We need a bench machine for threading steel pipe. Our customers are small plumbing and sprinkler firms who do 1/2 to 2 inch pipe on site. Today they cut it, clean out the burr and thread it with hand tools, and a 2 inch thread wears a man out. The machine should do all three jobs on one end without the pipe being clamped again, and cut NPT threads to ASME B1.20.1. The pipe comes in 6 m lengths, with the far end propped on a stand. A 2 inch thread should take less than a minute.

It runs from an ordinary 220 V, 50 Hz single-phase socket, 10 A at most. It mustn't start again by itself when the power comes back after a cut. Threading needs plenty of cutting oil, and I don't want that oil on the customer's bench, on the floor at the far end of the pipe, or in the electrics. It has to stand on a van shelf that is 700 mm long, whatever position it was left in. Two people carry it up stairs, so aim for 65 kg.

We'd build about 1,500 a year, and I'd like the factory cost to stay under 600 euros. We have our own machining, gear cutting, sheet metal, welding, heat treatment, grinding and paint. Foundries, die casters, forges, plastics moulders and the usual catalogue suppliers are all within a day's drive. Tell me plainly if one of these targets can't be held.

The designer's answer:

**What a 2 inch thread asks of the drive**

The 2 inch thread has a pitch of 2.209 mm. At the end of the cut, the chips add up to one tooth space, half the pitch times the 1.77 mm depth, or 1.95 mm², plus what the taper takes off the crests, 0.46 × 2.209 = 1.02 mm². At about 3,000 N/mm² for thin chips in mild steel that is 8.9 kN, and at 29 mm radius about 260 N m. This is an estimate to be tested.

The thread is 19.2 mm long, so with the lead-in it takes about 10.5 turns, and one minute needs at least 11 rpm. A 750 W motor that loses 15% in the gears gives 260 N m up to 23 rpm. I choose 22 rpm, which leaves only 6% for dull tools, so a slower last gear pair is to be worked out before release.

**Turn the pipe, not the tools**

If the tools turned round a still pipe, three of them would have to be changed on a spinning head, with oil fed through a rotary joint. So the pipe turns in a hollow spindle, and the cutter, reamer and die head hinge on one sliding carriage. Each swings down in turn.

The spindle bore is 66 mm, which leaves 2.8 mm all round a 2 inch pipe. The spindle runs in two bronze bushes. Ordinary ball bearings for its 80 mm journals would be 125 mm across, against 90 mm for the bushes, and the journals slide at only 0.09 m/s.

**Keeping it on a 700 mm shelf**

With the carriage wound right out, the machine measures 630 mm along its bed, from the reamer rod's tail to the rear jaws. A motor behind the gear case, 213 mm long, would stretch that to about 745 mm. It therefore lies under the rails, between the oil tank and the gears, and the reducer hangs under the headstock.

**From 2,800 rpm to 22**

The reduction is 126:1. A single worm of that ratio might be 40% efficient, and 322 N m would shrink to about 129. Spur gears lose about 4% a mesh, so four meshes leave about 275 N m.

Three stages are the same 19:60 pair in module 1.5, and the last is 16:64 in module 2.5. The first stage is far stronger than it needs to be, but the cost aim favours one wheel made 4,500 times a year over three different ones. The last pinion sees 275 / 0.08 = 3.4 kN, or about 195 MPa at its tooth roots, which case-hardened 16MnCr5 carries. The C45 spindle gear's flanks see about 1,000 MPa, so its hardening must still be specified. A four-pole motor would save a stage, but it must make twice the torque and so needs more iron and copper.

**Gripping six pipe sizes**

Collets would mean six sets to carry. A three-jaw scroll chuck takes 18 to 66 mm. Its handwheel swings freely through 60 degrees and then strikes three hardened pins in the scroll, so a few throws set the jaws. The scroll's lead is 27 mm. At its smallest working radius, 52 mm, it holds by itself if friction is above 27 / (2π × 52) = 0.083. Oiled steel can be near that, so it is to be tested; if it slips, the lead must shrink. A second, hand-tightened chuck centres the pipe at the rear.

**Rails that don't twist away**

The cutting torque returns through two 30 mm steel rails, 246 mm apart, as 1.1 kN up on one and down on the other. Over the free 347 mm the plain rail bends 0.12 mm at mid-span. A 20 mm rail would bend 0.58 mm. The second rail has rack teeth underneath for the feed wheel, and bends up to 0.16 mm.

**A die head that opens**

Solid dies would need one for each size, and a reversing drive to unscrew them. Here a cam plate moves four chasers together, 0.3 mm a degree. A lever withdraws them 2.6 mm, clear of the 1.77 mm thread, and brings them back to the same size. The two thread pitches need two chaser sets: one for 1/2 and 3/4 inch, one for 1 to 2 inch.

High-speed steel would stand more heat, but it costs more and hardens from about 1,200 °C. At 4.2 m/min under oil I choose O1 tool steel, for cost.

**Three jobs in one clamping**

The reamer sits furthest from the chuck. With the carriage fully in, its cone would stop 30 mm short of the nearest cut end of a 2 inch pipe. So its rod slides 44 mm forward and latches.

The cutter presses a wheel against the pipe over two rollers, and its frame floats 50 mm to centre itself. As it swings down, with the frame slid right in, the lower roller clears 2 inch pipe by 128.3 − 30.15 − 87.8 − 9 = 1.4 mm.

**Where the oil goes**

The bed slopes 2.5 degrees down towards the tools, so oil in the pipe runs back to the tray and not out at the far end. A bought gear pump on a reducer shaft feeds the die head through its hinge post, whose port is open only while the head is down. A sloping deck with a foam seal roofs the motor, and kerbs and a partition back it up.

**How it is made**

- The base is welded, mostly from 2 mm sheet. Cast iron with 6 mm walls would weigh 2.7 times as much, and any cast base needs a large pattern and machining.
- The headstock, carriage, rail supports and reducer case are sand-cast A356 aluminium, with draft, fillets and stock on the seats. Die-casting tools would cost too much at 1,500 a year.
- Chuck bodies, handwheels and die head discs are ductile iron, cast and machined.
- The reducer's gears are hobbed and hardened before their seats are ground.
- The motor, pump, switch, foot switch, bearings, oil valve, latches, knobs and standard screws are bought.

**Order of assembly**

1. Weld and paint the base, then fit the strainer, capacitor, switch and the foot switch's socket.
2. Press the bushes into the headstock. Build the reducer with motor and pump, and screw it underneath.
3. Fit the spindle with its gear, then the rear chuck and the front chuck.
4. Lower the headstock onto the base, screw it down through the floor window and close the hatch.
5. Fit the deck, chip tray, rails, carriage, rail supports and feed wheel.
6. Hang the cutter, reamer and die head, then clip on the guard.

**Check against the brief**

- Pipe range: met; the jaws take 18 to 66 mm, and the pipe is 21.3 to 60.3 mm.
- NPT: the chasers are drawn to its pitches and taper; thread gauging to be tested.
- One clamping: met on a condition. A 2 inch pipe must be cut with the carriage within 13 mm of its outer stop, or the reamer won't reach.
- 2 inch thread in a minute: about 29 s by calculation; speed under load to be tested.
- 220 V, 10 A: about 750 / (220 × 0.6) = 5.7 A running, taking 0.6 for efficiency times power factor; the fuse is 8 A slow; starting current, often 3 to 5 times that, will probably pass 10 A briefly, so it is to be tested, and a limiter added if needed.
- No restart after a power cut: met, by a no-volt-release switch.
- Plenty of oil: the pump is rated 4 l/min; flow at the chasers to be tested.
- Oil kept in: to be tested, above all at the foam seal.
- 700 mm shelf: met, about 635 mm at the worst carriage position.
- 65 kg: missed. It weighs 74 kg. Before release, the die head and cutter must be made to come off by hand, to be carried up stairs separately, at some cost. By their volumes they weigh about 8 kg and 4 kg, which would leave 74 − 12 = 62 kg, to be weighed with the release fitted. The hand release is to be worked out: the screw that holds the die head on its hinge post also plugs an oil hole, and there is only 2 mm between the hinge and the carriage for a grip. The model doesn't have this release yet.
- 600 euros: not costed; suppliers' prices and shop times must be added up before release. The sheet base, sand castings, repeated gear wheel and O1 chasers serve it.

Other trade-offs remain. O1 chasers may wear sooner than high-speed steel, so their life is to be tested. The operator must throw the die lever himself at the end of the thread. That puts his hand beside a pipe driven with 275 N m, so the motor runs only while he holds down a plug-in foot switch. Its socket, below the start and stop buttons, is in the motor's live wire, so the motor can't run with the foot switch unplugged. It adds cost, and the run-on after release is to be tested. The bed's slope puts the far end of a 6 m pipe about 260 mm higher than the near end, so the stand must be set to suit.

design.py (build123d, millimetres) builds the pieces and their assembly, and ends with product, the parts list, where each made piece names the folder of its shop programs. Its other words: bodies: what moves as one, the first standing still; joins: how the copies of a body hold; joints: a tree, each at 0 in the pose drawn; stops: copies that meet at the end of a range; loops: pins that close a linkage; couples: gears, screws, belts and cables; followers: pushed along until they touch; springs: their two ends; cables: drawn only; order: each copy with the way it comes from, and how far; show: about six seconds of the product at work; along: threaded on before the wire is fixed; beside: lies by the product; yearly: how many are made in a year; spec: the ratings, loads, sizes and flows of such a product. Part 1 of 3:

FILE: design.py
"""Benchtop pipe threading machine, 1/2 to 2 inch."""
import math
from collections import namedtuple

from build123d import *


# The bed (tray, rails, spindle) slopes on the base, so that oil runs out of the pipe. Bed sizes start at the tray's lower end.
SLOPE, BED_Z, DRAFT = 2.5, 153, 1.5
# Base
SHEET, BEND_R, FLOOR_Z, LEAN, TUB_H = 2, 2, 21, 4.3, 180
TANK_X, PARTITION_X, BAY_X, END_X, END_LEAN = 36, 156, 324, 500, 7
TANK_HALF, BAY_HALF, DRAIN_Z = 108, 136, 43
LOUVRE, LOUVRE_X, LOUVRE_RISE = (80, 11, 5), 252, [41 + 15 * k for k in range(5)]
FOOT, FEET = (27, 6), [(x, s * y) for x, y in ((52, TANK_HALF - 5), (485, BAY_HALF - 5)) for s in (-1, 1)]
TRAY_HALF, TRAY_SIDE, TRAY_END, WINDOW, KERB_X, KERB_Y, KERB_H = 148, 31, 44, (44, 113), 152, 108, 12
DECK_X, DECK_Z, DECK_L, DECK_HALF, DECK_RISE, DECK_SHEET, DECK_LIP, DECK_SEAL = 140, 18, 181.5, 145.7, 2.5, 1.5, 12, (5, 8)
PAN_X, PAN, PAN_SHEET = 92, (112, 280, 14), 1
HATCH_HALF, HATCH_SCREWS = 127.5, [(x, y) for x in (BAY_X + 8, END_X - 7) for y in (-80, 80)]
SWITCH_AT, SWITCH_CUT, SWITCH_SCREWS, SWITCH_T, BUTTON_Y = (378, 95), (38, 46), [(0, -35), (0, 35)], 4, (16, -11)
FUSE_X, STRAINER_AT, CAPACITOR_AT, STUD_AT, HOSE = 440, (80, 48), (260, 72), (305, -85), (6, 9)
PEDAL_AT, PEDAL_CUT, PEDAL_SCREWS = (378, 33), 21, [(-16, 0), (16, 0)]  # the foot switch's socket
# Headstock and rails
AXIS_Z, RAIL_Y, RAIL_Z, RAIL_D, RAIL_X, RAIL_L = 132, 123, 91, 30, -4, 496
HEAD_X, HEAD_Z, PLINTH_X, PLINTH_Z, SHOULDER_X, HOOD_X, REAR_X, HOOD_R, WALL = 325, 6, 520, 33, 360, 369, 497.5, 90, 6
BUSH_D, BUSH_L, BUSH_FLANGE, BUSH_X, JOURNAL_D, BORE_D, NOSE_D = 90, 21, (98, 4), (361, 493), 80, 66, 94
HEAD_SCREWS = [(x, y) for x in (345, 472) for y in (-120, 120)]
EAR_SCREWS, EAR_DOWELS, EAR_Y, EAR_T = [(x, y) for x in (412, 448) for y in (-107, 107)], [(423, y) for y in (-107, 107)], (97, 117), 12
OIL_X, LOCK_X, TUBE_AT, CORD_X, SADDLE_X, CORD_Z, SADDLE_PITCH, BOOT_D = (376, 478), 478, (-77, 46), 463, 485, 45, 33, 13
CAP_X, SUPPORT_SCREWS = 14, [(-11.5, 18), (11.5, 18)]
# Drive: 2800 rpm / (60/19)^3 / (64/16) = 22 rpm
FINE, PINION, WHEEL, COARSE, DRIVER, BULL, BACKLASH = 1.5, 19, 60, 2.5, 16, 64, 0.15
STAGE, FINAL, FINAL_AT, TRAIN_AT = FINE * (PINION + WHEEL) / 2, COARSE * (DRIVER + BULL) / 2, 255, 20
CASE_X, CASE_R, CASE_L, ROOM_L, SNOUT_L, COVER_T, COVER_BOSS = 462, 56.5, 71, 56, 100, 8, 15
WHEEL_W, WHEEL_Z, GEAR_X, GEAR_W, GEAR_SEAT = 16, (-53, -35, -17), 332, 25, 84
# Chucks: three-start scrolls; the jaws take 18 to 66 mm
Chuck = namedtuple("Chuck", "x radius thick slot deep jaw nose teeth screws")
FRONT = Chuck(288, 89, 28, 24, 16, 56, 36, (43, 52), (38, 82))
REAR = Chuck(544, 66, 18, 20, 12, 45, 24, (42,), (60,))
LEAD, GROOVE, GROOVE_DEEP, JAW_AT, SCROLL_TURN, JAW_TURN, BOLT_R = 27, 5.5, 5, 30, (-40, 280), 20, 40
SCROLL_R, SCROLL_T, HUB_D, STRIKER_R, STRIKER, FREE_ARC, HAMMER_R, KNOBS, SCALLOPS = 90, 18, 112, 74, (12, 22), 60, 104.5, 15, 24
LOBES, LOBE_TURN, REAR_SCREW_Z = 6, 50, 35
INSERT_D, INSERT_L, INSERT_GROOVE, INSERT_FLAT, ROCK = 10, 20, 4, 3.2, 10
# Carriage: places on the bed, heights from the rails' middle
STROKE, SLEEVE_R, SLEEVE_X, LUG_X, NEAR_END, FAR_END = (-22, 93), 22, 36, 150, 200, 165
DIE_PIVOT, CUTTER_PIVOT, REAMER_PIVOT, LATCH_AT, VALVE_AT = (-107, 35), (-128, 50), (-70, 42), (110, 40), (72, -103)
LUG_R, REST_Z, SHELF_Z, HOOK_Z, HEEL_DROP, ARM_X, ARM_T, VALVE_Z = 13, 24, 24, 17, 15, 8.3, 14, -28
RACK, FEED_TEETH, FEED_X, FEED_BOSS, SPOKE_R, SPOKE_TURN = 2, 17, 130, (129.3, 152), 110, 162  # rack and pinion
RACK_PITCH, RACK_GAPS = RAIL_D / 2 - RACK, range(-6, 17)
FEED_Z = -RACK_PITCH - RACK * FEED_TEETH / 2
# Die head: the chasers cut NPT (ASME B1.20.1), taper 1:16; the set for 1 to 2 inch is fitted, and is set to 1 1/2 inch
DIE_X, DIE_R, DIE_BORE, DIE_HUB, CAM_T, DISC_T, PAD_T, BOSS, POST_D, DIE_LIFT = 100, 92, 72, 94, 11, 16, 3, (62, 2.5), 16, 120
CHASER, CHASER_AT, CHASER_TURN, FLANK, TAPER, THROAT, HOOK, RELIEF = (75, 12, 23), 21.9, 45, 60, 1 / 32, (4, 30), 18, 4
ChaserSet = namedtuple("ChaserSet", "pitch longer helix roots")
LARGE_SET, SMALL_SET = ChaserSet(25.4 / 11.5, 0, 1, (14.5, 18.9, CHASER_AT, 27.9)), ChaserSet(25.4 / 14, 6.5, 1.5, (8.9, 11.6))  # the set for 1/2 and 3/4 inch
RIB_R, RIB, RIB_ARC, CAM_RISE, CHANGE_TURN, DETENT_R = 70, (6, 4), (-33, 33), 0.3, -40, 85
SIZE_TURN, LOCK_R, LOCK_TURN, SCALE_ARC, INDEX_TURN = (-22, 26), 76, 87, (14, 116), 42
# The opening lever turns in the cam, and its crank in the size slide; shut, the crank is 4.5 degrees past dead centre
LEVER_R, LEVER_TURN, LEVER_L, LEVER_T, LEVER_SHUT, THROW, CRANK, CRANK_SHUT = 68, 72, 58, 6, -54, 105, 10, -103
SLIDE_R, SLIDE_ARC, SLIDE_W, SLIDE_T = 72, (60, 89), 26, 8
# Cutter: x runs along its screw, from between the rollers. Slid right in, the lower roller passes between the hinge and a 2 inch pipe
CUTTER_X, CUTTER_TURN, CUTTER_DROP, HINGE, MOUNT_TURN, MOUNT, FLOAT = 174, 128, 97, (-44, 63), -12, (87, 18, 21), 50
BOW_AT, BOW_R, BOW_T, ROLLER, ROLLER_Y, CUT_WHEEL_D = (68, -35), (78, 124), 19, (18, 24), 15, 38
NUT_X, HANDLE_X, HANDLE_TWIST, NECK, TIP_R = (141, 192), 255, 8, 27, 6
SWING_AT, SWING_L, SWING_TURN, SWING_T, HOOD = (80, 59), 76, -8, 23.6, (12, 22)
FRAME_SLOTS = (((80, -20), (80, 31.5), 80), ((14.5, -16), (17, 6), 56))  # from, to, diameter
WIRE, COIL_R, COIL_PITCH, COIL_TURN, LEGS, PRELOAD = 1.6, 6.3, 1.7, 1896, (20, 15), 65
SOCKET, STOP_PIN = (16, 16), (22, 5)
# Reamer: its rod slides forward in the arm and latches at both ends
REAMER_LIFT, ROD_AF, ROD_TAIL, ROD_SLIDE, ROD_BOSS, PLUNGER_TURN, PLUNGER_R = 120, 14, -48, 44, -8, 135, 29.5
BLADE, BLADE_SOCKET, POINT, FLUTES, FLUTE_ARC, BACK_OFF = (56, 13, 27.5), 13, 86, 5, 44, 14
# Guard
GUARD_LEAN, GUARD_OFF, GUARD_T, CLIP_X, CLIP_W, CLIP_T, SEAT_R = 35, 25.9, 1.5, 120, 19, 0.8, 21.2
CLIP_PATH = [7, (-60, 3.2), 1, (52, SEAT_R - 0.1), 13, (48, 4), 8, (48, 4), 13, (57, SEAT_R - 0.1), 1]
CLIP_FREE = 5  # each leg is bent so many degrees further than it sits
SADDLE_PATH, SADDLE_W, SADDLE_T = [14, (90, 1.2), 2.9, (-180, 6.4), 2.9, (90, 1.2), 14], 12, 1.2

CUT, KEEP = Mode.SUBTRACT, Mode.INTERSECT
UP = (Align.CENTER, Align.CENTER, Align.MIN)
X, Y, Z = Vector(1, 0, 0), Vector(0, 1, 0), Vector(0, 0, 1)
THREAD = {3: 0.5, 4: 0.7, 5: 0.8, 6: 1, 8: 1.25, 10: 1.5, 12: 1.5, 16: 2}  # M12 is fine
Bore = namedtuple("Bore", "at way d depth kind", defaults=["drill"])  # kind: drill, ream, flat, tap (through) or blind (tapped)


def tan(angle):
    return math.tan(math.radians(angle))


def cos(angle):
    return math.cos(math.radians(angle))


def polar(r, angle, about=(0, 0)):
    return about[0] + r * math.cos(math.radians(angle)), about[1] + r * math.sin(math.radians(angle))


def outline(*corners, mode=Mode.ADD):
    """A polygon; a third number rounds that corner."""
    with BuildSketch() as sketch:
        Polygon(*[c[:2] for c in corners], align=None)
        for x, y, r in (c for c in corners if len(c) == 3):
            fillet(sketch.vertices().sort_by_distance((x, y, 0))[0], r)
    return add(sketch.sketch, mode=mode)


def mirrored(*half):
    return *half, *[(-c[0], *c[1:]) for c in reversed(half)]


def box(x0, x1, y0, y1, r=0):
    return [(x, y, r)[:3 if r else 2] for x, y in ((x0, y0), (x1, y0), (x1, y1), (x0, y1))]


def link(a, ra, b, rb):
    """Two circles and the web between them."""
    way, span = math.degrees(math.atan2(b[1] - a[1], b[0] - a[0])), math.dist(a, b)
    side = math.degrees(math.acos((ra - rb) / span))
    outline(polar(ra, way - side, a), polar(rb, way - side, b), polar(rb, way + side, b), polar(ra, way + side, a))
    for at, r in ((a, ra), (b, rb)):
        with Locations(at):
            Circle(r)


def prism(corners, start, end, plane=Plane.XY, mode=Mode.ADD):
    with BuildSketch(plane.offset(start)) as sketch:
        outline(*corners)
    return extrude(sketch.sketch, end - start, mode=mode)


def hexagon(flats, start, end, mode=Mode.ADD):
    return prism([polar(flats / math.sqrt(3), 60 * k) for k in range(6)], start, end, mode=mode)


def drafted(shape, up, down=0, at=0, edge=0, mode=Mode.ADD):
    """A cast boss that tapers both ways from the parting at z = at; edge rounds its ends."""
    if isinstance(shape, (list, tuple)):
        with BuildSketch() as sketch:
            outline(*shape)
        shape = sketch.sketch
    halves = []
    for height, plane in ((up, None), (down, Plane.XY)):
        if height:
            half = Solid.extrude(shape.face(), Z * height)
            half = half.draft(half.faces().filter_by(Plane.XY, reverse=True), Plane.XY, DRAFT)
            half = half.fillet(edge, half.faces().sort_by(Axis.Z)[-1].edges()) if edge else half
            halves.append(Pos(0, 0, at) * (half.mirror(plane) if plane else half))
    return add(halves[0] + halves[1] if halves[1:] else halves[0], mode=mode)


def turned(*corners):
    """A body of revolution about z, from (radius, z) corners."""
    with BuildPart() as body:
        with BuildSketch(Plane.XZ):
            outline(*corners)
        revolve(axis=Axis.Z)
    return body.part


def stepped(start, *steps, bore=0, edge=0.5):
    """A shaft or bush from (diameter, end) steps, chamfered at both ends."""
    corners, z = [(bore / 2, start)], start
    for d, end in steps:
        corners += [(d / 2, z), (d / 2, end)]
        z = end
    (first, _), (last, _) = corners[1], corners[-1]
    if edge:
        corners[1:2] = (first - edge, start), (first, start + edge)
        corners[-1:] = (last, z - edge), (last - edge, z)
    return turned(*corners, (bore / 2, z))


def peg(at, way, d, length, mode=Mode.ADD):
    return add(Solid.make_cylinder(d / 2, length, Plane(at, z_dir=way)), mode=mode)


def drill(bores):
    """Cuts holes; a blind thread is drilled three pitches deeper."""
    for b in bores:
        peg(b.at, b.way, b.d, b.depth, CUT)
        if b.kind == "blind":
            peg(b.at, b.way, b.d - THREAD[b.d], b.depth + 3 * THREAD[b.d], CUT)


def drilled(part, bores):
    with BuildPart() as piece:
        add(part)
        drill(bores)
    return piece.part


def radial(r, angle, z, *sizes):
    return Bore((*polar(r, angle), z), -Vector(polar(1, angle)), *sizes)


def gear(module, teeth):
    """The face of a 20 degree involute gear, with a tooth on +x."""
    pitch = module * teeth / 2
    base, tip, root = pitch * math.cos(math.radians(20)), pitch + module, pitch - 1.25 * module
    involute = lambda r: math.sqrt(r * r - base * base) / base - math.acos(base / r)
    half = lambda r: math.degrees((math.pi * module - BACKLASH) / 4 / pitch + involute(pitch) - involute(max(r, base)))
    low, step = max(base, root), 360 / teeth
    radii = [low + (tip - low) * f for f in (0, 0.15, 0.4, 0.7, 1)]
    edges = [Edge.make_three_point_arc(polar(tip, -half(tip)), (tip, 0), polar(tip, half(tip))),
             Edge.make_three_point_arc(polar(root, half(root)), polar(root, step / 2), polar(root, step - half(root)))]
    for side in (-1, 1):
        edges.append(Edge.make_spline([Vector(polar(r, side * half(r))) for r in radii]))
        if root < base:
            edges.append(Edge.make_line(polar(root, side * half(root)), polar(base, side * half(root))))
    return Face(Wire([e.rotate(Axis.Z, k * step) for k in range(teeth) for e in edges])).fix()


def arc_slot(r, start, end, width):
    with BuildSketch() as slot:
        SlotArc(Edge.make_circle(r, start_angle=start, end_angle=end), width)
    return slot.face()


def spiral(r0, rise, start, end, width):
    """A round-ended band along r = r0 + rise x angle, drawn in arcs."""
    def point(angle, side):
        r = r0 + rise * angle
        return polar(width / 2, angle - math.degrees(math.atan(math.degrees(rise) / r)) + side, polar(r, angle))

    count = math.ceil((end - start) / (30 if abs(rise) < 0.2 else 15))
    at = [start + (end - start) * k / count / 2 for k in range(2 * count + 1)]
    with BuildSketch() as band:
        with BuildLine():
            for side, tip, way in ((0, end, 90), (180, start, -90)):
                for k in range(0, 2 * count, 2):
                    ThreePointArc([point(a, side) for a in at[k:k + 3]])
                ThreePointArc(point(tip, 0), point(tip, way), point(tip, 180))
        make_face()
    return band.sketch


def strip(path, thick, width):
    """A bent strip along x from flats and (angle, inside radius) bends; its underside starts at the origin."""
    here, way = (0, thick / 2), 0
    with BuildPart() as bent:
        with BuildLine(Plane.XZ) as middle:
            for step in path:
                if isinstance(step, tuple):
                    arc = JernArc(here, polar(1, way), step[1] + thick / 2, step[0])
                    here, way = ((arc @ 1).X, (arc @ 1).Z), way + step[0]
                else:
                    Line(here, here := polar(step, way, here))
        with BuildSketch(Plane.YZ), Locations((0, thick / 2)):
            Rectangle(width, thick)
        sweep(path=middle.line)
    return bent.part


def keyway(z, d, width, length, depth):
    """A key's seat on the +x side of a shaft."""
    with BuildSketch(Plane.YZ.offset(d / 2 - depth)) as seat, Locations((0, z)):
        SlotOverall(length, width, rotation=90)
    extrude(seat.sketch, depth + 1, mode=CUT)


# ---- Base: welded sheet

BED = Pos(0, 0, BED_Z) * Rot(0, -SLOPE, 0)


def tub_section(half, inset, top):
    foot = half - inset * tan(45 - LEAN / 2)
    return mirrored((foot, FLOOR_Z + inset, BEND_R + SHEET - inset), (foot + (top - FLOOR_Z - inset) * tan(LEAN), top))


def side_wall(half, side):
    """The outside of a tub's wall: x along the machine, y up the wall, z outward."""
    return Plane((0, side * half, FLOOR_Z), (-side, 0, 0), (0, side, -tan(LEAN)))


def bed_height(x, z=0):
    return BED_Z + x * tan(SLOPE) + z


def make_tank_shell():
    length, width, height = LOUVRE
    with BuildPart() as hood:
        prism([(-length / 2, 0), (length / 2, 0), (length / 2 - height, height), (height - length / 2, height)], -width, width, Plane.XZ)
        prism([(-width / 2, 0), (width / 2, 0), (-width / 2, height)], -length, length, Plane.YZ, KEEP)
        prism(box(-length / 2, length / 2, -width / 2, width / 2), -SHEET, 0)
    with BuildPart() as shell:
        prism(tub_section(TANK_HALF, 0, TUB_H), TANK_X, BAY_X, Plane.YZ)
        prism(tub_section(TANK_HALF, SHEET, TUB_H), TANK_X, BAY_X, Plane.YZ, CUT)
        split(bisect_by=Plane(BED), keep=Keep.BOTTOM)
        for side in (-1, 1):
            with Locations(side_wall(TANK_HALF, side)), Locations([(-side * LOUVRE_X, y) for y in LOUVRE_RISE]):
                add(hood.part)
                add(Pos(0, 0, -SHEET) * hood.part, mode=CUT)
        peg((*CAPACITOR_AT, FLOOR_Z), Z, 8.5, SHEET, CUT)
    return shell.part


END_WALL = Plane((END_X, 0, FLOOR_Z), Y, (1, 0, -tan(END_LEAN)))


def make_bay_shell():
    with BuildPart() as shell:
        prism(tub_section(BAY_HALF, 0, TUB_H + 10), BAY_X, PLINTH_X + 5, Plane.YZ)
        prism(tub_section(BAY_HALF, SHEET, TUB_H + 10), BAY_X, PLINTH_X + 5, Plane.YZ, CUT)
        split(bisect_by=Plane(BED).offset(HEAD_Z - 0.2), keep=Keep.BOTTOM)
        split(bisect_by=END_WALL, keep=Keep.BOTTOM)
        with Locations(side_wall(BAY_HALF, 1)), Locations((-SWITCH_AT[0], SWITCH_AT[1])):
            Box(*SWITCH_CUT, 3 * SHEET, mode=CUT)
            with Locations(SWITCH_SCREWS):
                Cylinder(1.7, 3 * SHEET, mode=CUT)
        with Locations(side_wall(BAY_HALF, 1)), Locations((-FUSE_X, SWITCH_AT[1])):
            Cylinder(6.2, 3 * SHEET, mode=CUT)
        with Locations(side_wall(BAY_HALF, 1)), Locations((-PEDAL_AT[0], PEDAL_AT[1])):
            Cylinder(PEDAL_CUT / 2, 3 * SHEET, mode=CUT)
            with Locations(PEDAL_SCREWS):
                Cylinder(1.7, 3 * SHEET, mode=CUT)
        prism(box(BAY_X + 16, END_X - 14, 3.5 - HATCH_HALF, HATCH_HALF - 3.5, 5), FLOOR_Z, FLOOR_Z + SHEET, mode=CUT)  # service window
        drill([Bore((*at, FLOOR_Z), Z, 3.4, SHEET) for at in HATCH_SCREWS])
    return shell.part


def make_hatch():
    with BuildPart() as hatch:
        with BuildSketch():
            outline(*box(BAY_X + 2, END_X - 1, -HATCH_HALF, HATCH_HALF, 6))
            with Locations(HATCH_SCREWS):
                Circle(2.25, mode=CUT)
            with Locations(((BAY_X + END_X) / 2, 0)), GridLocations(20, 90, 6, 2):
                SlotOverall(70, 6, rotation=90, mode=CUT)
        extrude(amount=DECK_SHEET)
    return hatch.part


def cross_wall(half, top, holes=(), slots=(), crest=()):
    with BuildPart() as wall:
        with BuildSketch():
            outline(*mirrored(*tub_section(half, SHEET, top)[:2], *crest))
            for at, d in holes:
                with Locations(at):
                    Circle(d / 2, mode=CUT)
            for at in slots:
                with Locations(at):
                    SlotOverall(70, 6, mode=CUT)
        extrude(amount=SHEET)
    return wall.part


def make_tank_end():
    return cross_wall(TANK_HALF, bed_height(TANK_X), [((0, DRAIN_Z), 9)])


def make_partition():  # it rises between the tray's kerbs to the deck
    top = bed_height(PARTITION_X)
    return cross_wall(TANK_HALF, top, [(STRAINER_AT, 12.5)], crest=[(KERB_Y - 0.1, top), (KERB_Y - 0.1, top + DECK_Z - DECK_SHEET)])


def make_bay_end():  # vents
    return cross_wall(BAY_HALF, 181.5, slots=[(y, z) for y in (-85, 0, 85) for z in (50, 65, 80)])


def make_step_plate():
    low, top = FLOOR_Z + SHEET, bed_height(BAY_X, HEAD_Z)
    lean = (top - low) * tan(LEAN)
    with BuildPart() as plate:
        prism([(TANK_HALF - 4, low), (*tub_section(BAY_HALF, SHEET, top)[0][:2], BEND_R), tub_section(BAY_HALF, SHEET, top)[1], (TANK_HALF - 4 + lean, top)], 0, SHEET)
    return plate.part


LEDGE_X = 330, 515
LEDGE_HOLES = [Bore((x, y, HEAD_Z), -Z, 9, HEAD_Z) for x, y in HEAD_SCREWS if y > 0]


def make_ledge():
    wall = [(x, tub_section(BAY_HALF, SHEET, bed_height(x))[1][0]) for x in LEDGE_X]
    with BuildPart() as ledge:
        prism([(LEDGE_X[0], EAR_Y[1] + 5), (LEDGE_X[1], EAR_Y[1] + 5), *wall[::-1]], 0, HEAD_Z)
        for x, y, _ in (b.at for b in LEDGE_HOLES):
            prism(box(x - 8.5, x + 8.5, y - 11, y + 11, 6), 0, HEAD_Z)
        drill(LEDGE_HOLES)
    return ledge.part


def make_foot():
    with BuildPart() as foot:
        prism(mirrored((FOOT[0] / 2, 0, 4), (FOOT[0] / 2, FLOOR_Z)), -FOOT[1] / 2, FOOT[1] / 2)
    return foot.part


def channel(half, height, thick, start, end, plane):
    """A floor with two flanges, bent on a radius of one thickness."""
    with BuildSketch(plane.offset(start)) as section:
        outline(*mirrored((half, 0, 2 * thick), (half, height)))
        outline(*mirrored((half - thick, thick, thick), (half - thick, height)), mode=CUT)
    extrude(section.sketch, end - start)


DECK_SCREWS = [Bore((x, TRAY_HALF, 12), -Y, 4.5, SHEET) for x in (240, 300)]


def make_tray():
    bend, end = BEND_R + SHEET, BAY_X / cos(SLOPE)
    with BuildPart() as tray:
        channel(TRAY_HALF, TRAY_SIDE, SHEET, bend, end, Plane.YZ)
        prism([(bend, 0), (bend, SHEET), (SHEET, SHEET, BEND_R), (SHEET, TRAY_END), (0, TRAY_END), (0, 0, bend)], bend - TRAY_HALF, TRAY_HALF - bend, Plane.XZ)
        for y in (-TRAY_HALF, TRAY_HALF - SHEET):  # the sides reach past the end wall; the corners are welded shut
            prism(box(0, bend, bend + SHEET, TRAY_SIDE), -y - SHEET, -y, Plane.XZ)
        prism([(WINDOW[0], -WINDOW[1], 8), (KERB_X, -WINDOW[1]), (KERB_X, WINDOW[1]), (*WINDOW, 8)], 0, SHEET, mode=CUT)
        prism(box(KERB_X, end, -KERB_Y - bend, KERB_Y + bend), 0, SHEET, mode=CUT)
        for side in (-1, 1):  # kerbs keep the oil out of the motor's room
            kerb = (bend, 0), (bend, SHEET), (SHEET, SHEET, BEND_R), (SHEET, KERB_H), (0, KERB_H), (0, 0, bend)
            prism([(side * (KERB_Y + y), *rest) for y, *rest in kerb][::side], KERB_X, end, Plane.YZ)
        drill([Bore((0, side * RAIL_Y + y, z), X, 9, SHEET) for side in (-1, 1) for y, z in SUPPORT_SCREWS] + DECK_SCREWS)
    return tray.part


DECK = Pos(DECK_X, 0, DECK_Z) * Rot(0, -DECK_RISE, 0) * Rot(180, 0, 0)

def make_drip_deck():
    """Roofs the motor's room and drains into the chip tray; its flanges stand in the tray's bends, and its lip carries a seal."""
    t, bend = DECK_SHEET, 2 * DECK_SHEET
    with BuildPart() as deck:
        channel(DECK_HALF, 30, t, 0, DECK_L - bend, Plane.YZ)
        split(bisect_by=Plane(DECK.inverse() * Pos(0, 0, SHEET + 1)))
        lip = (bend, 0), (bend, t), (t, t, t), (t, DECK_LIP), (0, DECK_LIP), (0, 0, bend)
        prism([(DECK_L - x, *rest) for x, *rest in lip][::-1], bend - DECK_HALF, DECK_HALF - bend, Plane.XZ)
        for screw in DECK_SCREWS:
            peg((DECK.inverse() * Pos(screw.at)).position, Y, 3.3, 5, CUT)
    return deck.part


PAN_SLOTS = [(x, y) for x in (-30, 8) for y in range(-110, -60, 6)]


def make_chip_tray():
    length, width, height = PAN
    with BuildPart() as pan:
        channel(width / 2, height, PAN_SHEET, 2 * PAN_SHEET - length / 2, length / 2 - 2 * PAN_SHEET, Plane.YZ)
        channel(length / 2, height, PAN_SHEET, 2 * PAN_SHEET - width / 2, width / 2 - 2 * PAN_SHEET, Plane.XZ)
        with BuildSketch(), Locations(PAN_SLOTS):
            SlotOverall(32, 2)
        extrude(amount=PAN_SHEET, mode=CUT)
    return pan.part


# ---- Headstock, rails and supports

def head_side(z):
    return TRAY_HALF - (z - HEAD_Z) * tan(DRAFT)

def head_block(section, x0, x1, bottom, edge):
    """A section drawn along x, with end faces that lean in by one degree."""
    lean = 240 * tan(1)
    with BuildPart() as block:
        extrude(Plane.YZ.offset(x0 - 1) * section, x1 - x0 + 2)
        prism([(x0, bottom), (x1, bottom), (x1 - lean, bottom + 240), (x0 + lean, bottom + 240)], -160, 160, Plane.XZ, KEEP)
        ends = block.faces().filter_by(lambda f: abs(f.normal_at().X) > 0.99)
        fillet([e for f in ends for e in f.edges() if e.center().Z > bottom + 1], edge)
    return block.part


def head_sections(inset, bottom):
    """Hood, body and plinth, as seen along the spindle."""
    with BuildSketch() as hood:
        with BuildLine():
            r, step = HOOD_R - inset * 5 / 6, 122 - inset / 2
            top = CenterArc((0, AXIS_Z), r, 2, 176)
            Polyline(top @ 0, *mirrored((r + 0.2, step + 6), (r + 5, step), (r + 5 + (step - bottom) * tan(13), bottom)), top @ 1)
        make_face()
    with BuildSketch() as body:
        outline(*mirrored((head_side(bottom) - inset, bottom), (head_side(113) - inset, 113 - inset, 14 - inset), (92 - inset / 2, 123 - inset, 8 + inset),
                          (80 - inset, 138 - inset / 2, 20 + inset), (61 - inset * 0.7, 193 - inset, 9 - inset)))
    with BuildSketch() as plinth:
        outline(*mirrored((head_side(bottom) - inset, bottom), (head_side(PLINTH_Z) - inset, PLINTH_Z - inset, 4)))
    return hood.sketch, body.sketch, plinth.sketch


def headstock_outside(bottom):
    hood, body, plinth = head_sections(0, bottom)
    with BuildPart() as outside:
        add(head_block(hood, HEAD_X, HOOD_X, bottom, 2))
        add(head_block(body, SHOULDER_X, REAR_X, bottom, 4))
        fillet(outside.edges().sort_by_distance((HOOD_X - 3, 0, 193))[0], 3.5)
        add(head_block(plinth, HEAD_X, PLINTH_X, bottom, 2))
        for side in (-1, 1):  # swelling over the rear bearing wall
            with Locations(Location((REAR_X - 3, side * 78, 108), (0, -91, 0))):
                add(turned((0, 0), (31, 0, 4), (18, 90), (0, 90)))
    return outside.part


def headstock_room(bottom, stock):
    hood, body, plinth = head_sections(WALL, bottom)
    with BuildPart() as room:
        extrude(Plane.YZ.offset(SHOULDER_X + 8) * body, REAR_X - SHOULDER_X - 17)
        for x0, x1 in ((SHOULDER_X, 390), (BUSH_X[1] - BUSH_L, REAR_X)):
            peg((x0, 0, AXIS_Z), X, BUSH_D + 16, x1 - x0, CUT)
            for side in (-1, 1):
                prism(box(side * (RAIL_Y - 22), side * TRAY_HALF, RAIL_Z - 22, 130, 18), x0, x1, Plane.YZ, CUT)
        extrude(Plane.YZ.offset(HEAD_X + 6.5) * hood, BUSH_X[0] - stock - HEAD_X - 6.5)
        for side in (-1, 1):  # pads for the screws
            for x0, x1, y in ((400, 482, EAR_Y[0] + 1), (HEAD_X - 8, SHOULDER_X + 6, 109)):
                prism(box(x0, x1, side * y, side * 160, 8), bottom, 24, mode=CUT)
        prism(mirrored((100, bottom), (90, 77, 15)), SHOULDER_X - 5, SHOULDER_X + 10, Plane.YZ)
        prism(box(REAR_X - 15, PLINTH_X - WALL, -118, 118, 5), bottom, PLINTH_Z - WALL)
        peg((HEAD_X, 0, AXIS_Z), X, 2 * HOOD_R - 10.2, 10)
        peg((SHOULDER_X - 5, 0, AXIS_Z), X, BUSH_D - 2 * stock, 150)
        for y in (-RAIL_Y, RAIL_Y):
            peg((SHOULDER_X - 1, y, RAIL_Z), X, RAIL_D - 3 * stock, 150)
    return room.part


SIDE_IN = Vector(0, 1, -tan(DRAFT)).normalized()
RAIL_SEATS = [Bore((SHOULDER_X, y, RAIL_Z), X, RAIL_D, 140) for y in (-RAIL_Y, RAIL_Y)]
HEAD_BOTTOM = [Bore((x, y, HEAD_Z), Z, *sizes) for places, *sizes in ((HEAD_SCREWS[:2], 8, 16, "blind"), (HEAD_SCREWS[2:] + EAR_SCREWS, 8, 18, "tap"), (EAR_DOWELS, 5.98, 10, "ream")) for x, y in places]
GREASE_HOLE = Bore((GEAR_X + GEAR_W / 2, *polar(HOOD_R, 20, (0, AXIS_Z))), -Vector(0, *polar(1, 20)), 6, 5.5, "tap")  # over the spindle gear's teeth
HEAD_HOLES = [Bore((x, 0, 193), -Z, 8, 18, "ream") for x in OIL_X] + [Bore((LOCK_X, y, 119), -Z, 8, 16, "tap") for y in (-RAIL_Y, RAIL_Y)] + [
    Bore((HEAD_X, *TUBE_AT), X, 16, 8, "ream"), Bore((CORD_X, -head_side(CORD_Z), CORD_Z), SIDE_IN, BOOT_D, 8)] + [
    Bore((SADDLE_X, -head_side(z), z), SIDE_IN, 4, 8, "tap") for z in (CORD_Z - SADDLE_PITCH / 2, CORD_Z + SADDLE_PITCH / 2)]


def make_headstock():
    with BuildPart() as head:
        add(headstock_outside(HEAD_Z - 2))
        add(headstock_room(HEAD_Z - 3, 2), mode=CUT)
        split(bisect_by=Plane.XY.offset(HEAD_Z))
        peg((BUSH_X[0] - 3, 0, AXIS_Z), X, BUSH_D, 150, CUT)
        peg((BUSH_X[0], 0, AXIS_Z), -X, BUSH_FLANGE[0] + 2, 3, CUT)
        peg((BUSH_X[1], 0, AXIS_Z), X, BUSH_FLANGE[0] + 2, 6, CUT)
        drill(RAIL_SEATS + HEAD_BOTTOM + HEAD_HOLES + [GREASE_HOLE])
    return head.part


BUSH_HOLES = [Bore((0, BUSH_D / 2 + 1, OIL_X[0] - BUSH_X[0]), -Y, 5, 7)]


def bush_blank():
    return stepped(-BUSH_FLANGE[1], (BUSH_FLANGE[0], 0), (BUSH_D + 0.09, BUSH_L), bore=JOURNAL_D + 0.05)  # the bore closes by 0.05 when pressed


def make_spindle_bush():
    return drilled(bush_blank(), BUSH_HOLES)


def make_plain_rail():
    return stepped(0, (RAIL_D - 0.06, RAIL_L), edge=1)


STOP_X = FAR_END + STROKE[1] + 4.6
RAIL_HOLES = [Bore((0, RAIL_D / 2, STOP_X - RAIL_X), -Y, 6, 10, "blind")]


def make_rack_rail():
    gap = lambda depth: math.pi * RACK / 4 + BACKLASH / 4 - depth * tan(20)
    with BuildPart() as rail:
        add(make_plain_rail())
        with BuildSketch(Plane((0, -RACK_PITCH, FEED_X - RAIL_X), Z, -X)), Locations([(k * math.pi * RACK, 0) for k in RACK_GAPS]):
            outline(*mirrored((gap(-RACK), -RACK), (gap(1.25 * RACK), 1.25 * RACK)))
        extrude(amount=RAIL_D, both=True, mode=CUT)
        drill(RAIL_HOLES)
    return rail.part


RAIL_SEAT = Bore((CAP_X, RAIL_Z, 0), -X, RAIL_D, CAP_X - RAIL_X + 0.5)
SUPPORT_HOLES = [Bore((0, z, y), -X, 8, 18, "tap") for y, z in SUPPORT_SCREWS]


def support_casting(stock=0):
    """Lies on its side: x along the bed, y up."""
    with BuildPart() as support:
        for y, x0, x1, half in ((0, -18, 0.7, 23), (44, -18, 0.7, 23), (47.5, -17.3, 0.7, 22), (77, -8, 11, 11)):
            lean = half * tan(DRAFT)
            with BuildSketch(Plane((0, y, 0), X, -Y)):
                outline((x0, 0), (x0 + lean, -half, 4), (x1 - lean, -half, 1), (x1, 0), (x1 - lean, half, 1), (x0 + lean, half, 4))
        loft(ruled=True)
        drafted(box(-30, 30, 0, 90), 30, 30, mode=KEEP)
        if stock:
            drafted(box(-5, stock + 0.5, 0.3, 47), 22, 22)
        with Locations(Location((0, RAIL_Z, 0), (0, 90, 0))):
            add(turned((0, -16), (20, -8, 7), (21, CAP_X + stock), (0, CAP_X + 2 * stock)))
    return support.part


def make_rail_support():
    with BuildPart() as support:
        add(support_casting())
        prism(box(0, 5, -1, 47), -25, 25, mode=CUT)
        drill([RAIL_SEAT] + SUPPORT_HOLES)
    return support.part


def make_guide_tube():
    return stepped(0, (16.06, 70), bore=10)


def make_cord_saddle():
    with BuildPart() as saddle:
        add(Pos(-SADDLE_PATH[0] - 2 * SADDLE_T - SADDLE_PATH[3][1], 0) * strip(SADDLE_PATH, SADDLE_T, SADDLE_W))
        with BuildSketch():
            SlotOverall(SADDLE_PITCH + SADDLE_W, SADDLE_W)
            with GridLocations(SADDLE_PITCH, 0, 2, 1):
                Circle(2.25, mode=CUT)
        extrude(amount=20, mode=KEEP)
    return saddle.part


# ---- Reducer, packed with grease: z runs along the spindle, from the joint face, with the output shaft on the axis

OUTPUT_AT = polar(FINAL, FINAL_AT, (0, AXIS_Z))
SECOND = polar(STAGE, -TRAIN_AT)
FIRST = polar(STAGE, -90, SECOND)
MOTOR = polar(STAGE, 180 + TRAIN_AT, FIRST)
RIM = [polar(55, a, c) for c, a in ((SECOND, 70), (SECOND, 20), (FIRST, -40), (MOTOR, -100), (MOTOR, 205), ((0, 0), 160), (FIRST, 15), (MOTOR, 160))]
CASE_SCREWS, CASE_DOWELS = RIM[:6], RIM[6:]
MOTOR_SCREWS, PUMP_SCREWS = [polar(42.5, 45 + 90 * k, MOTOR) for k in range(4)], [polar(23, a, FIRST) for a in (0, 180)]
EAR_TOP = HEAD_Z - OUTPUT_AT[1]
EAR_CUTS = [box(s * (EAR_Y[0] - 8.5) - OUTPUT_AT[0], s * 150 - OUTPUT_AT[0], y, y + 30, 8.5) for s in (-1, 1) for y in (EAR_TOP, EAR_TOP - EAR_T - 30)]
EARTH_AT = (-107 - OUTPUT_AT[0], EAR_TOP - EAR_T, -27)
EAR_HOLES = [Bore((y - OUTPUT_AT[0], EAR_TOP, x - CASE_X), -Y, d, EAR_T, kind) for places, d, kind in ((EAR_SCREWS, 9, "drill"), (EAR_DOWELS, 6, "ream")) for x, y in places] + [
    Bore(EARTH_AT, Y, 5, EAR_T, "tap")]
CASE_HOLES = [Bore((*p, 0), -Z, 6, 14, "blind") for p in CASE_SCREWS] + [Bore((*p, 0), -Z, 5.98, 10, "ream") for p in CASE_DOWELS] + [
    Bore((*p, -ROOM_L), -Z, d, depth, kind) for p in MOTOR_SCREWS for d, depth, kind in ((11, 6, "flat"), (6.6, CASE_L - ROOM_L, "drill"))]


def case_outline(r, bosses=0):
    with BuildSketch() as sketch:
        outline((0, 0), MOTOR, FIRST, SECOND)
        offset(amount=r)
        if bosses:
            with Locations(RIM):
                Circle(bosses, mode=Mode.ADD if r > 52 else CUT)
    return sketch.sketch


def case_casting(stock=0):
    with BuildPart() as case:
        drafted(case_outline(CASE_R), 0, CASE_L + 2, at=2)
        drafted(case_outline(CASE_R - 6.5), 0, ROOM_L + 2, at=2, edge=2, mode=CUT)
        with Locations([(*p, 2) for p in RIM]):
            Cone(5.6, 7.3, ROOM_L + 4, align=(Align.CENTER, Align.CENTER, Align.MAX))
        for y0, y1 in ((-EAR_Y[1], -78), (82, EAR_Y[1])):
            drafted(box(y0 - OUTPUT_AT[0], y1 - OUTPUT_AT[0], EAR_TOP - EAR_T - 3.5, EAR_TOP + 3.5, 3), 0, 64, at=2)
        with BuildSketch(mode=Mode.PRIVATE) as snout:
            link((0, 0), 29.5, (0, 10), 29)
        drafted(snout.sketch, 0, SNOUT_L - CASE_L + 1, at=1 - CASE_L, edge=3)
        with Locations((*MOTOR, -CASE_L - stock)):
            if stock:
                Cone(52.5, 53, stock, align=UP)
        split(bisect_by=Plane.XY.offset(stock), keep=Keep.BOTTOM)
    return case.part


def bearing_seats(places, z, way, fit=31.98, play=0):
    return [Bore((*p, z), way, d, depth + play, "flat") for p in places for d, depth in ((fit, 9), (26, 10))]


CASE_SEATS = bearing_seats((FIRST, SECOND), -ROOM_L, -Z) + [
    Bore((0, 0, -ROOM_L), -Z, 46.98, SNOUT_L - ROOM_L - 3, "flat"), Bore((0, 0, -ROOM_L), -Z, 36, SNOUT_L - ROOM_L + 1, "flat"), Bore((*MOTOR, -ROOM_L), -Z, 70, 18, "flat")]


def make_reducer_case():
    with BuildPart() as case:
        add(case_casting())
        for corners in EAR_CUTS:
            prism(corners, -63, 1, mode=CUT)
        drill(CASE_SEATS + CASE_HOLES + EAR_HOLES)
    return case.part


COVER_SEATS = bearing_seats(((0, 0), FIRST, SECOND), 0, Z, 32.01, 0.3)  # these bearings float, so the cover lifts off by hand
COVER_HOLES = [Bore((*p, 0), Z, 6.6, COVER_T) for p in CASE_SCREWS] + [Bore((*p, 0), Z, 6, COVER_T, "ream") for p in CASE_DOWELS] + [
    Bore((*FIRST, 0), Z, 14, COVER_BOSS)] + [Bore((*p, 0), Z, 5, COVER_BOSS, "tap") for p in PUMP_SCREWS]


def cover_casting(stock=0):
    with BuildPart() as cover:
        drafted(case_outline(CASE_R, 7.3), COVER_T + 2, at=-2)
        for at, r, top in (((0, 0), 22, COVER_BOSS), (SECOND, 22, COVER_BOSS), (FIRST, 30, COVER_BOSS + stock)):
            with Locations(at):
                add(turned((0, 1), (r + 1, 1), (r, top), (0, top)))
        split(bisect_by=Plane.XY.offset(-stock))
    return cover.part


def make_reducer_cover():
    return drilled(cover_casting(), COVER_SEATS + COVER_HOLES)


Gear = namedtuple("Gear", "module teeth width bore key key_top")
MOTOR_PINION, REDUCER_WHEEL = Gear(FINE, PINION, WHEEL_W + 2, 13.98, 5.05, 9.3), Gear(FINE, WHEEL, WHEEL_W, 20, 6.05, 12.8)
SPINDLE_GEAR = Gear(COARSE, BULL, GEAR_W, GEAR_SEAT, 12.05, GEAR_SEAT / 2 + 3.3)


def keyed_gear(g):
    with BuildPart() as wheel:
        extrude(gear(g.module, g.teeth), g.width, Z)
        drill([Bore((0, 0, 0), Z, g.bore, g.width)])
        prism(box(0, g.key_top, -g.key / 2, g.key / 2), 0, g.width, mode=CUT)
    return wheel.part


def make_motor_pinion():
    return keyed_gear(MOTOR_PINION)


WHEEL_HOLES = [Bore((0, y, WHEEL_W), -Z, 12, WHEEL_W) for y in (-27.5, 27.5)]  # the motor's screw under the first wheel is reached through them


def make_reducer_wheel():
    return drilled(keyed_gear(REDUCER_WHEEL), WHEEL_HOLES)


def make_spindle_gear():
    return keyed_gear(SPINDLE_GEAR)


Shaft = namedtuple("Shaft", "start steps module teeth pinion key")
TIP, DRIVER_TIP, DRIVER_Z = FINE * (PINION + 2), COARSE * (DRIVER + 2), GEAR_X + 0.5 - CASE_X
LAY_1 = Shaft(-ROOM_L - 9, ((15.01, -ROOM_L), (20.03, -37), (TIP, -19), (20, 0), (15.01, 9)), FINE, PINION, (-37, -19), WHEEL_Z[0] + 8)
LAY_2 = Shaft(-ROOM_L - 9, ((15.01, -ROOM_L), (19.5, -36), (20.03, -19), (TIP, -1), (20, 0), (15.01, 9)), FINE, PINION, (-19, -1), WHEEL_Z[1] + 8)
OUTPUT = Shaft(DRIVER_Z, ((DRIVER_TIP, DRIVER_Z + 24), (30, 3 - SNOUT_L), (25.01, 15 - SNOUT_L), (23, WHEEL_Z[2]), (20.03, 0), (15.01, 9)),
               COARSE, DRIVER, (DRIVER_Z, DRIVER_Z + 24), WHEEL_Z[2] + 8)
PUMP_SLOT, WHEEL_KEYWAY = (box(-10, 10, -1.6, 1.6), 5), (20, 6, 14, 3.5)


def pinion_shaft(s):
    with BuildPart() as shaft:
        add(stepped(s.start, *s.steps))
        with BuildSketch(Plane.XY.offset(s.pinion[0])):
            Circle(s.module * s.teeth)
            add(gear(s.module, s.teeth), mode=CUT)
        extrude(amount=s.pinion[1] - s.pinion[0], mode=CUT)
        if s.key:
            keyway(s.key, *WHEEL_KEYWAY)
    return shaft.part


def make_first_layshaft():
    with BuildPart() as shaft:
        add(pinion_shaft(LAY_1))
        prism(PUMP_SLOT[0], PUMP_SLOT[1], 10, mode=CUT)
    return shaft.part


def make_second_layshaft():
    return pinion_shaft(LAY_2)


def make_output_shaft():
    return pinion_shaft(OUTPUT)


# ---- Spindle and chucks: z starts where the jaws meet the scroll

GEAR_Z, SPINDLE_L, JAWS = GEAR_X - FRONT.x, 234, (0, 120, 240)
DOWELS = [polar(BOLT_R, a + 60) for a in JAWS]


def chuck_screws(chuck):
    return [polar(BOLT_R, a + b) for a in JAWS for b in chuck.screws]


SPINDLE_NOSE = [Bore((*p, 0), Z, 6, 16, "blind") for p in chuck_screws(FRONT)] + [Bore((*p, 0), Z, 7.98, 11, "ream") for p in DOWELS]
SPINDLE_TAIL = [radial(JOURNAL_D / 2, 180 - LOBE_TURN - a, REAR.x - REAR_SCREW_Z - FRONT.x, 6, 7.5, "tap") for a in JAWS]
SPINDLE_KEYWAY = GEAR_Z + GEAR_W / 2, GEAR_SEAT, 12, 22, 5
SPINDLE_STEPS = (NOSE_D - 0.1, GEAR_Z), (GEAR_SEAT + 0.08, GEAR_Z + GEAR_W - 0.5), (JOURNAL_D - 0.08, SPINDLE_L)


def make_spindle():
    with BuildPart() as spindle:
        add(stepped(0, *SPINDLE_STEPS, bore=BORE_D))
        keyway(*SPINDLE_KEYWAY)
        drill(SPINDLE_NOSE + SPINDLE_TAIL)
    return spindle.part


def chuck_holes(chuck):
    dowels = [Bore((*p, 0), -Z, 8, chuck.thick, "ream") for p in DOWELS if chuck is FRONT]
    return dowels + [Bore((*p, -chuck.thick), Z, d, depth, kind) for p in chuck_screws(chuck) for d, depth, kind in ((11, 7, "flat"), (6.6, chuck.thick, "drill"))]


def chuck_blank(chuck):
    front = min(chuck.radius, 75)
    step = [(front, -chuck.deep - 4), (chuck.radius, -chuck.deep - 4)] * (chuck.radius > front)
    return turned((BORE_D / 2, -chuck.thick), (front - 3, -chuck.thick), (front, 3 - chuck.thick), *step, (chuck.radius, 0), (BORE_D / 2, 0))


def jaw_ways(chuck):
    """The wide slot that guides a jaw, and the narrow one for its nose."""
    return box(20, chuck.radius + 10, -chuck.slot / 2, chuck.slot / 2), box(15, 58, -7, 7, 4.5)


def chuck_body(chuck):
    with BuildPart() as body:
        add(chuck_blank(chuck))
        for angle in JAWS:
            for corners, depth in zip(jaw_ways(chuck), (chuck.deep, chuck.thick)):
                prism(corners, -depth, 0, Plane.XY.rotated((0, 0, angle)), CUT)
        drill(chuck_holes(chuck))
    return body.part


def make_chuck_body():
    return chuck_body(FRONT)


def make_rear_cap():
    return chuck_body(REAR)


INSERT_AT = (math.sqrt(INSERT_D ** 2 - INSERT_GROOVE ** 2) / 2, 0, INSERT_L / 2 - FRONT.nose)
INSERT_SEAT = Bore((INSERT_AT[0], 0, -FRONT.nose), Z, INSERT_D + 0.1, INSERT_L, "flat")
INSERT_PIN = Bore((INSERT_AT[0] + INSERT_FLAT + 2.1, -7, INSERT_AT[2]), Y, 3, 14)
INSERT_NOTCH = box(-8, 8, -1.7, 1.7)


def jaw_shapes(chuck):
    """Slide, nose and teeth; the teeth are curved to bear flat on the scroll's ribs."""
    half, face = chuck.slot / 2 - 0.12, 2.2 * (chuck is FRONT)
    tooth = Pos(-43, 0) * arc_slot(43, -4.6, 4.6, GROOVE - 0.6)
    with BuildSketch() as teeth, Locations([Location((x, 0, 0), -3.7) for x in chuck.teeth]):
        add(tooth)
    return ([(face, -7), (face + half - 7, -half), (chuck.jaw, -half, 2), (chuck.jaw, half, 2), (face + half - 7, half), (face, 7)],
            [(face, -6.8, 1), (24, -6.8, 4.5), (24, 6.8, 4.5), (face, 6.8, 1)], teeth.sketch)


def jaw(chuck):
    slide, nose, teeth = jaw_shapes(chuck)
    with BuildPart() as piece:
        prism(slide, 0.2 - chuck.deep, -0.05)
        prism(nose, -chuck.nose, 0.2 - chuck.deep)
        extrude(Pos(0, 0, -0.05) * teeth, GROOVE_DEEP - 0.45)
    return piece.part


def make_front_jaw():
    return drilled(jaw(FRONT), [INSERT_SEAT, INSERT_PIN])


def make_rear_jaw():
    return jaw(REAR)


def insert_blank(stock=0):
    return stepped(0.1 - INSERT_L / 2, (INSERT_D + stock, INSERT_L / 2 - 0.1), edge=0.3)


def make_jaw_insert():
    """The groove's edges are its teeth. When the pipe drags, it rocks and one tooth bites deeper."""
    with BuildPart() as insert:
        add(insert_blank())
        peg((-INSERT_AT[0], 0, -INSERT_L / 2), Z, INSERT_GROOVE, INSERT_L, CUT)
        prism(INSERT_NOTCH, INSERT_FLAT, INSERT_D, Plane.YZ, CUT)
    return insert.part


def scroll_grooves(chuck):
    """Each groove ends at a jaw's tooth, open and closed."""
    r, rise = JAW_AT + chuck.teeth[0], LEAD / 360
    start, end = -SCROLL_TURN[1], 120 * (len(chuck.teeth) - 1) - SCROLL_TURN[0]
    band = spiral(r, rise, start - math.degrees(3.3 / (r + rise * start)), end + math.degrees(3.3 / (r + rise * end)), GROOVE)
    return [band.face().rotate(Axis.Z, angle) for angle in JAWS]


STRIKERS = [Bore((*polar(STRIKER_R, a), SCROLL_T), -Z, STRIKER[0] - 0.03, 8.5, "ream") for a in JAWS]


def scroll_blank(stock=0):
    return stepped(0.2, (2 * SCROLL_R, SCROLL_T), (HUB_D - 0.15, GEAR_Z - 0.2), bore=NOSE_D + 0.05 - stock)


def make_scroll():
    with BuildPart() as scroll:
        add(scroll_blank())
        extrude(scroll_grooves(FRONT), GROOVE_DEEP, Z, mode=CUT)
        drill(STRIKERS)
    return scroll.part


HAMMER_Z = SCROLL_T + 0.3, GEAR_Z - 0.5

def hammer_casting(stock=0):
    bore, (front, back) = HUB_D / 2 - stock, HAMMER_Z
    with BuildPart() as wheel:
        add(turned((bore - stock / 2, front - stock), (64, front - stock), (65.5, front + 1.5), (91.2, front + 1.5, 2), (92, -8), (HAMMER_R - 0.6, -8), (HAMMER_R, front + 1.5),
                   (HAMMER_R - 0.1, 23.5), (96, 27.5, 4), (87, 35.5, 1.5), (82, 35.5, 1.5), (81, 27, 2), (65, 27, 3), (64, back + stock), (bore, back + stock)))
        with Locations((0, 0, -7.9)), PolarLocations(98, KNOBS, 174 - JAW_TURN):
            add(turned((0, 0), (5.8, 0), (5.6, -11, 5.5), (0, -11)))
        with Locations((0, 0, 36.5)), PolarLocations(HAMMER_R + 7, SCALLOPS):  # finger hollows in the rim's back
            Sphere(17.5, mode=CUT)
    return wheel.part


def hammer_slots():
    return [arc_slot(STRIKER_R, a + 0.25, a + FREE_ARC - 0.25, STRIKER[0] + 0.6) for a in JAWS]


def make_hammer_wheel():
    with BuildPart() as wheel:
        add(hammer_casting())
        extrude(hammer_slots(), GEAR_Z, Z, mode=CUT)
    return wheel.part


HUB_END = REAR.x - BUSH_X[1] - BUSH_FLANGE[1] - 0.3
HUB_NOSE = [Bore((*p, 0), Z, 6, 12, "blind") for p in chuck_screws(REAR)]
HUB_SIDE = [radial(50, LOBE_TURN + a, REAR_SCREW_Z, 6.6, 11) for a in JAWS]


def hub_blank():
    return turned((BORE_D / 2, 0), (NOSE_D / 2 - 0.55, 0), (NOSE_D / 2 - 0.05, 0.5), (NOSE_D / 2 - 0.05, 20), (58, 20), (58, 26), (50, 26), (50, HUB_END - 1),
                  (49, HUB_END), (JOURNAL_D / 2, HUB_END), (JOURNAL_D / 2, 21.5), (BORE_D / 2, 21.5))


def make_rear_hub():
    return drilled(hub_blank(), HUB_NOSE + HUB_SIDE)

def rear_wheel_casting(stock=0):
    bore = NOSE_D / 2 - stock
    with BuildPart() as rib:
        drafted(box(68, 85, -4, 4, 2), 16, at=1)
        split(bisect_by=Plane((85, 0, 3), z_dir=(0.6, 0, 0.8)), keep=Keep.BOTTOM)
    with BuildPart() as wheel:
        add(turned((bore - stock / 2, 0.2 - stock), (80 - stock, 0.2 - stock), (80.5 - stock, -12), (85, -12, 2), (85.5, 0), (85.3, 3, 2), (71, 10, 6), (70.5, 19.8 + stock, 0.5), (bore, 19.8 + stock)))
        for k in range(LOBES):
            with Locations(Rot(0, 0, LOBE_TURN + 360 * k / LOBES)):
                drafted([(81.5, -22, 0.5), (89.5, -11, 12), (89.5, 11, 12), (81.5, 22, 0.5)], 3, 11.5)
                add(rib.part)
    return wheel.part


def make_rear_wheel():
    with BuildPart() as wheel:
        add(rear_wheel_casting())
        extrude(scroll_grooves(REAR), GROOVE_DEEP, Z, mode=CUT)
    return wheel.part


# ---- Carriage and feed: z starts at the rails' middle

TONGUE_X = DIE_X - CAM_T - 14, DIE_X - CAM_T
CARRIAGE_CUTS = [(box(CUTTER_X - MOUNT[2] / 2 - 0.1, CUTTER_X + MOUNT[2] / 2 + 0.1, -150, -90), CUTTER_PIVOT[1] - HEEL_DROP),
                 (box(TONGUE_X[0] - 0.3, TONGUE_X[1] + 0.3, 85, 140), REST_Z), (box(ARM_X - 0.3, ARM_X + 18, -95, -45), SHELF_Z)]
FEED_CUTS, FEED_FLOOR = [box(96, FEED_BOSS[0], -56, -7.5, 6.5), box(FEED_BOSS[1], FEED_BOSS[1] + 13, -56, 12)], FEED_X - 24
RAIL_BORES = [Bore((end, y, 0), -X, RAIL_D, end - SLEEVE_X) for y, end in ((-RAIL_Y, NEAR_END), (RAIL_Y, FAR_END))]
RAIL_RELIEF = Bore((SLEEVE_X, -RAIL_Y, 0), X, RAIL_D + 0.5, 26, "flat")
CARRIAGE_HOLES = [Bore((55, *DIE_PIVOT), X, POST_D, 48, "ream"), Bore((NEAR_END, *CUTTER_PIVOT), -X, 12, NEAR_END - LUG_X, "ream"), Bore((-10, *REAMER_PIVOT), X, 12, 19, "ream"),
                  Bore((40.5, *LATCH_AT), X, 18, 3, "flat"), Bore((42, *LATCH_AT), X, 12, 33, "tap"), Bore((FEED_X, FEED_BOSS[1], FEED_Z), -Y, 20, FEED_BOSS[1] - FEED_BOSS[0], "ream"),
                  Bore((*VALVE_AT, VALVE_Z), Z, 10, 11, "blind"), Bore((*VALVE_AT, VALVE_Z + 14), Z, 6, 46), RAIL_RELIEF]


def carriage_lug(x0, x1, at, r, base, base_r):
    with BuildPart() as lug:
        with BuildSketch(Plane.YZ.offset(x0)):
            link(base, base_r, at, r) if at != base else add(Pos(at) * Face(Wire.make_circle(r)))
        extrude(amount=x1 - x0)
        drafted(box(x0, x1, -200, 200), 70, 70, mode=KEEP)
    return lug.part


def carriage_casting():
    with BuildPart() as carriage:
        for y, end in ((-RAIL_Y, NEAR_END), (RAIL_Y, FAR_END)):
            add(carriage_lug(SLEEVE_X, end, (y, 0), SLEEVE_R, (y, 0), SLEEVE_R))
        with Locations(Location((CLIP_X, -RAIL_Y, 0), (0, 90, 0))):  # seat of the guard's clip
            add(turned((SEAT_R, -CLIP_W / 2 - 0.2), (SEAT_R + 2, -CLIP_W / 2 - 0.7), (SEAT_R + 2, CLIP_W / 2 + 0.7), (SEAT_R, CLIP_W / 2 + 0.2)), mode=CUT)
        add(carriage_lug(LUG_X, NEAR_END, CUTTER_PIVOT, LUG_R, (-RAIL_Y, 0), SLEEVE_R))
        add(carriage_lug(55, DIE_X + 1.2, DIE_PIVOT, LUG_R, (-110, 0), 17))
        add(carriage_lug(-10, ARM_X + 3, REAMER_PIVOT, LUG_R, (REAMER_PIVOT[0], 0), 14.5))
        drafted(box(38, 68.5, -RAIL_Y, RAIL_Y, 4), 4, 22, edge=2)  # bridge
        drafted(box(38, 68.5, -85, 112, 6), 0, 38, edge=3)
        drafted(box(46.5, 60, -60, 75, 5), 24, at=-38, mode=CUT)
        drafted(box(0, 50, REAMER_PIVOT[0] - 13, REAMER_PIVOT[0] + 13, 4), SHELF_Z + 2, 14, edge=2)
        drafted(box(1, 50, 82, 99, 3), HOOK_Z, 4)  # the reamer's rest, and its lip
        drafted(box(1, ARM_X - 0.5, 82, 99, 3), HOOK_Z + 8, edge=1.5)
        drafted(box(40.5, 102, 97, 127, 4), 51, 10, edge=3)  # the die head's rest
        with Locations((*VALVE_AT, 0)):
            add(turned((0, 0), (12, 0), (11, VALVE_Z), (0, VALVE_Z)))
        with BuildPart(mode=Mode.PRIVATE) as boss:
            with BuildSketch(Plane.XZ):
                link((FEED_X, -12), 19, (FEED_X, FEED_Z), 17)
            extrude(amount=-200)
            drafted(box(0, 200, FEED_BOSS[0] - 3, FEED_BOSS[1] + 2.4), 10, 60, mode=KEEP)
            split(bisect_by=Plane.XY.offset(-12), keep=Keep.BOTTOM)
        add(boss.part)
        drafted(box(FEED_X - 19.3, FEED_X + 19.3, FEED_BOSS[0] - 3, FEED_BOSS[1] + 2.4), 3, 12)
    return carriage.part


def make_carriage():
    with BuildPart() as carriage:
        add(carriage_casting())
        for corners, z in CARRIAGE_CUTS:
            prism(corners, z, 70, mode=CUT)
        for corners in FEED_CUTS:
            prism(corners, FEED_FLOOR, NEAR_END, Plane.YZ, CUT)
        drill(RAIL_BORES + CARRIAGE_HOLES)
    return carriage.part


FEED = Shaft(113, ((RACK * (FEED_TEETH + 2), 129), (19.93, 193)), RACK, FEED_TEETH, (113, 129), None)
FEED_HUB_R, SPOKE_Z = 27, 183
FEED_PIN = Bore((-FEED_HUB_R, 0, 172), X, 6, 2 * FEED_HUB_R)
FEED_HUB_HOLES = [FEED_PIN] + [radial(FEED_HUB_R, 90 - SPOKE_TURN + a, SPOKE_Z, 12, 18, "tap") for a in JAWS]


def make_feed_shaft():
    return drilled(pinion_shaft(FEED), [FEED_PIN])


def feed_hub_blank():
    return stepped(FEED_BOSS[1] + 0.3, (2 * FEED_HUB_R, FEED.steps[-1][1]), bore=20, edge=1.5)


def make_feed_hub():
    return drilled(feed_hub_blank(), FEED_HUB_HOLES)
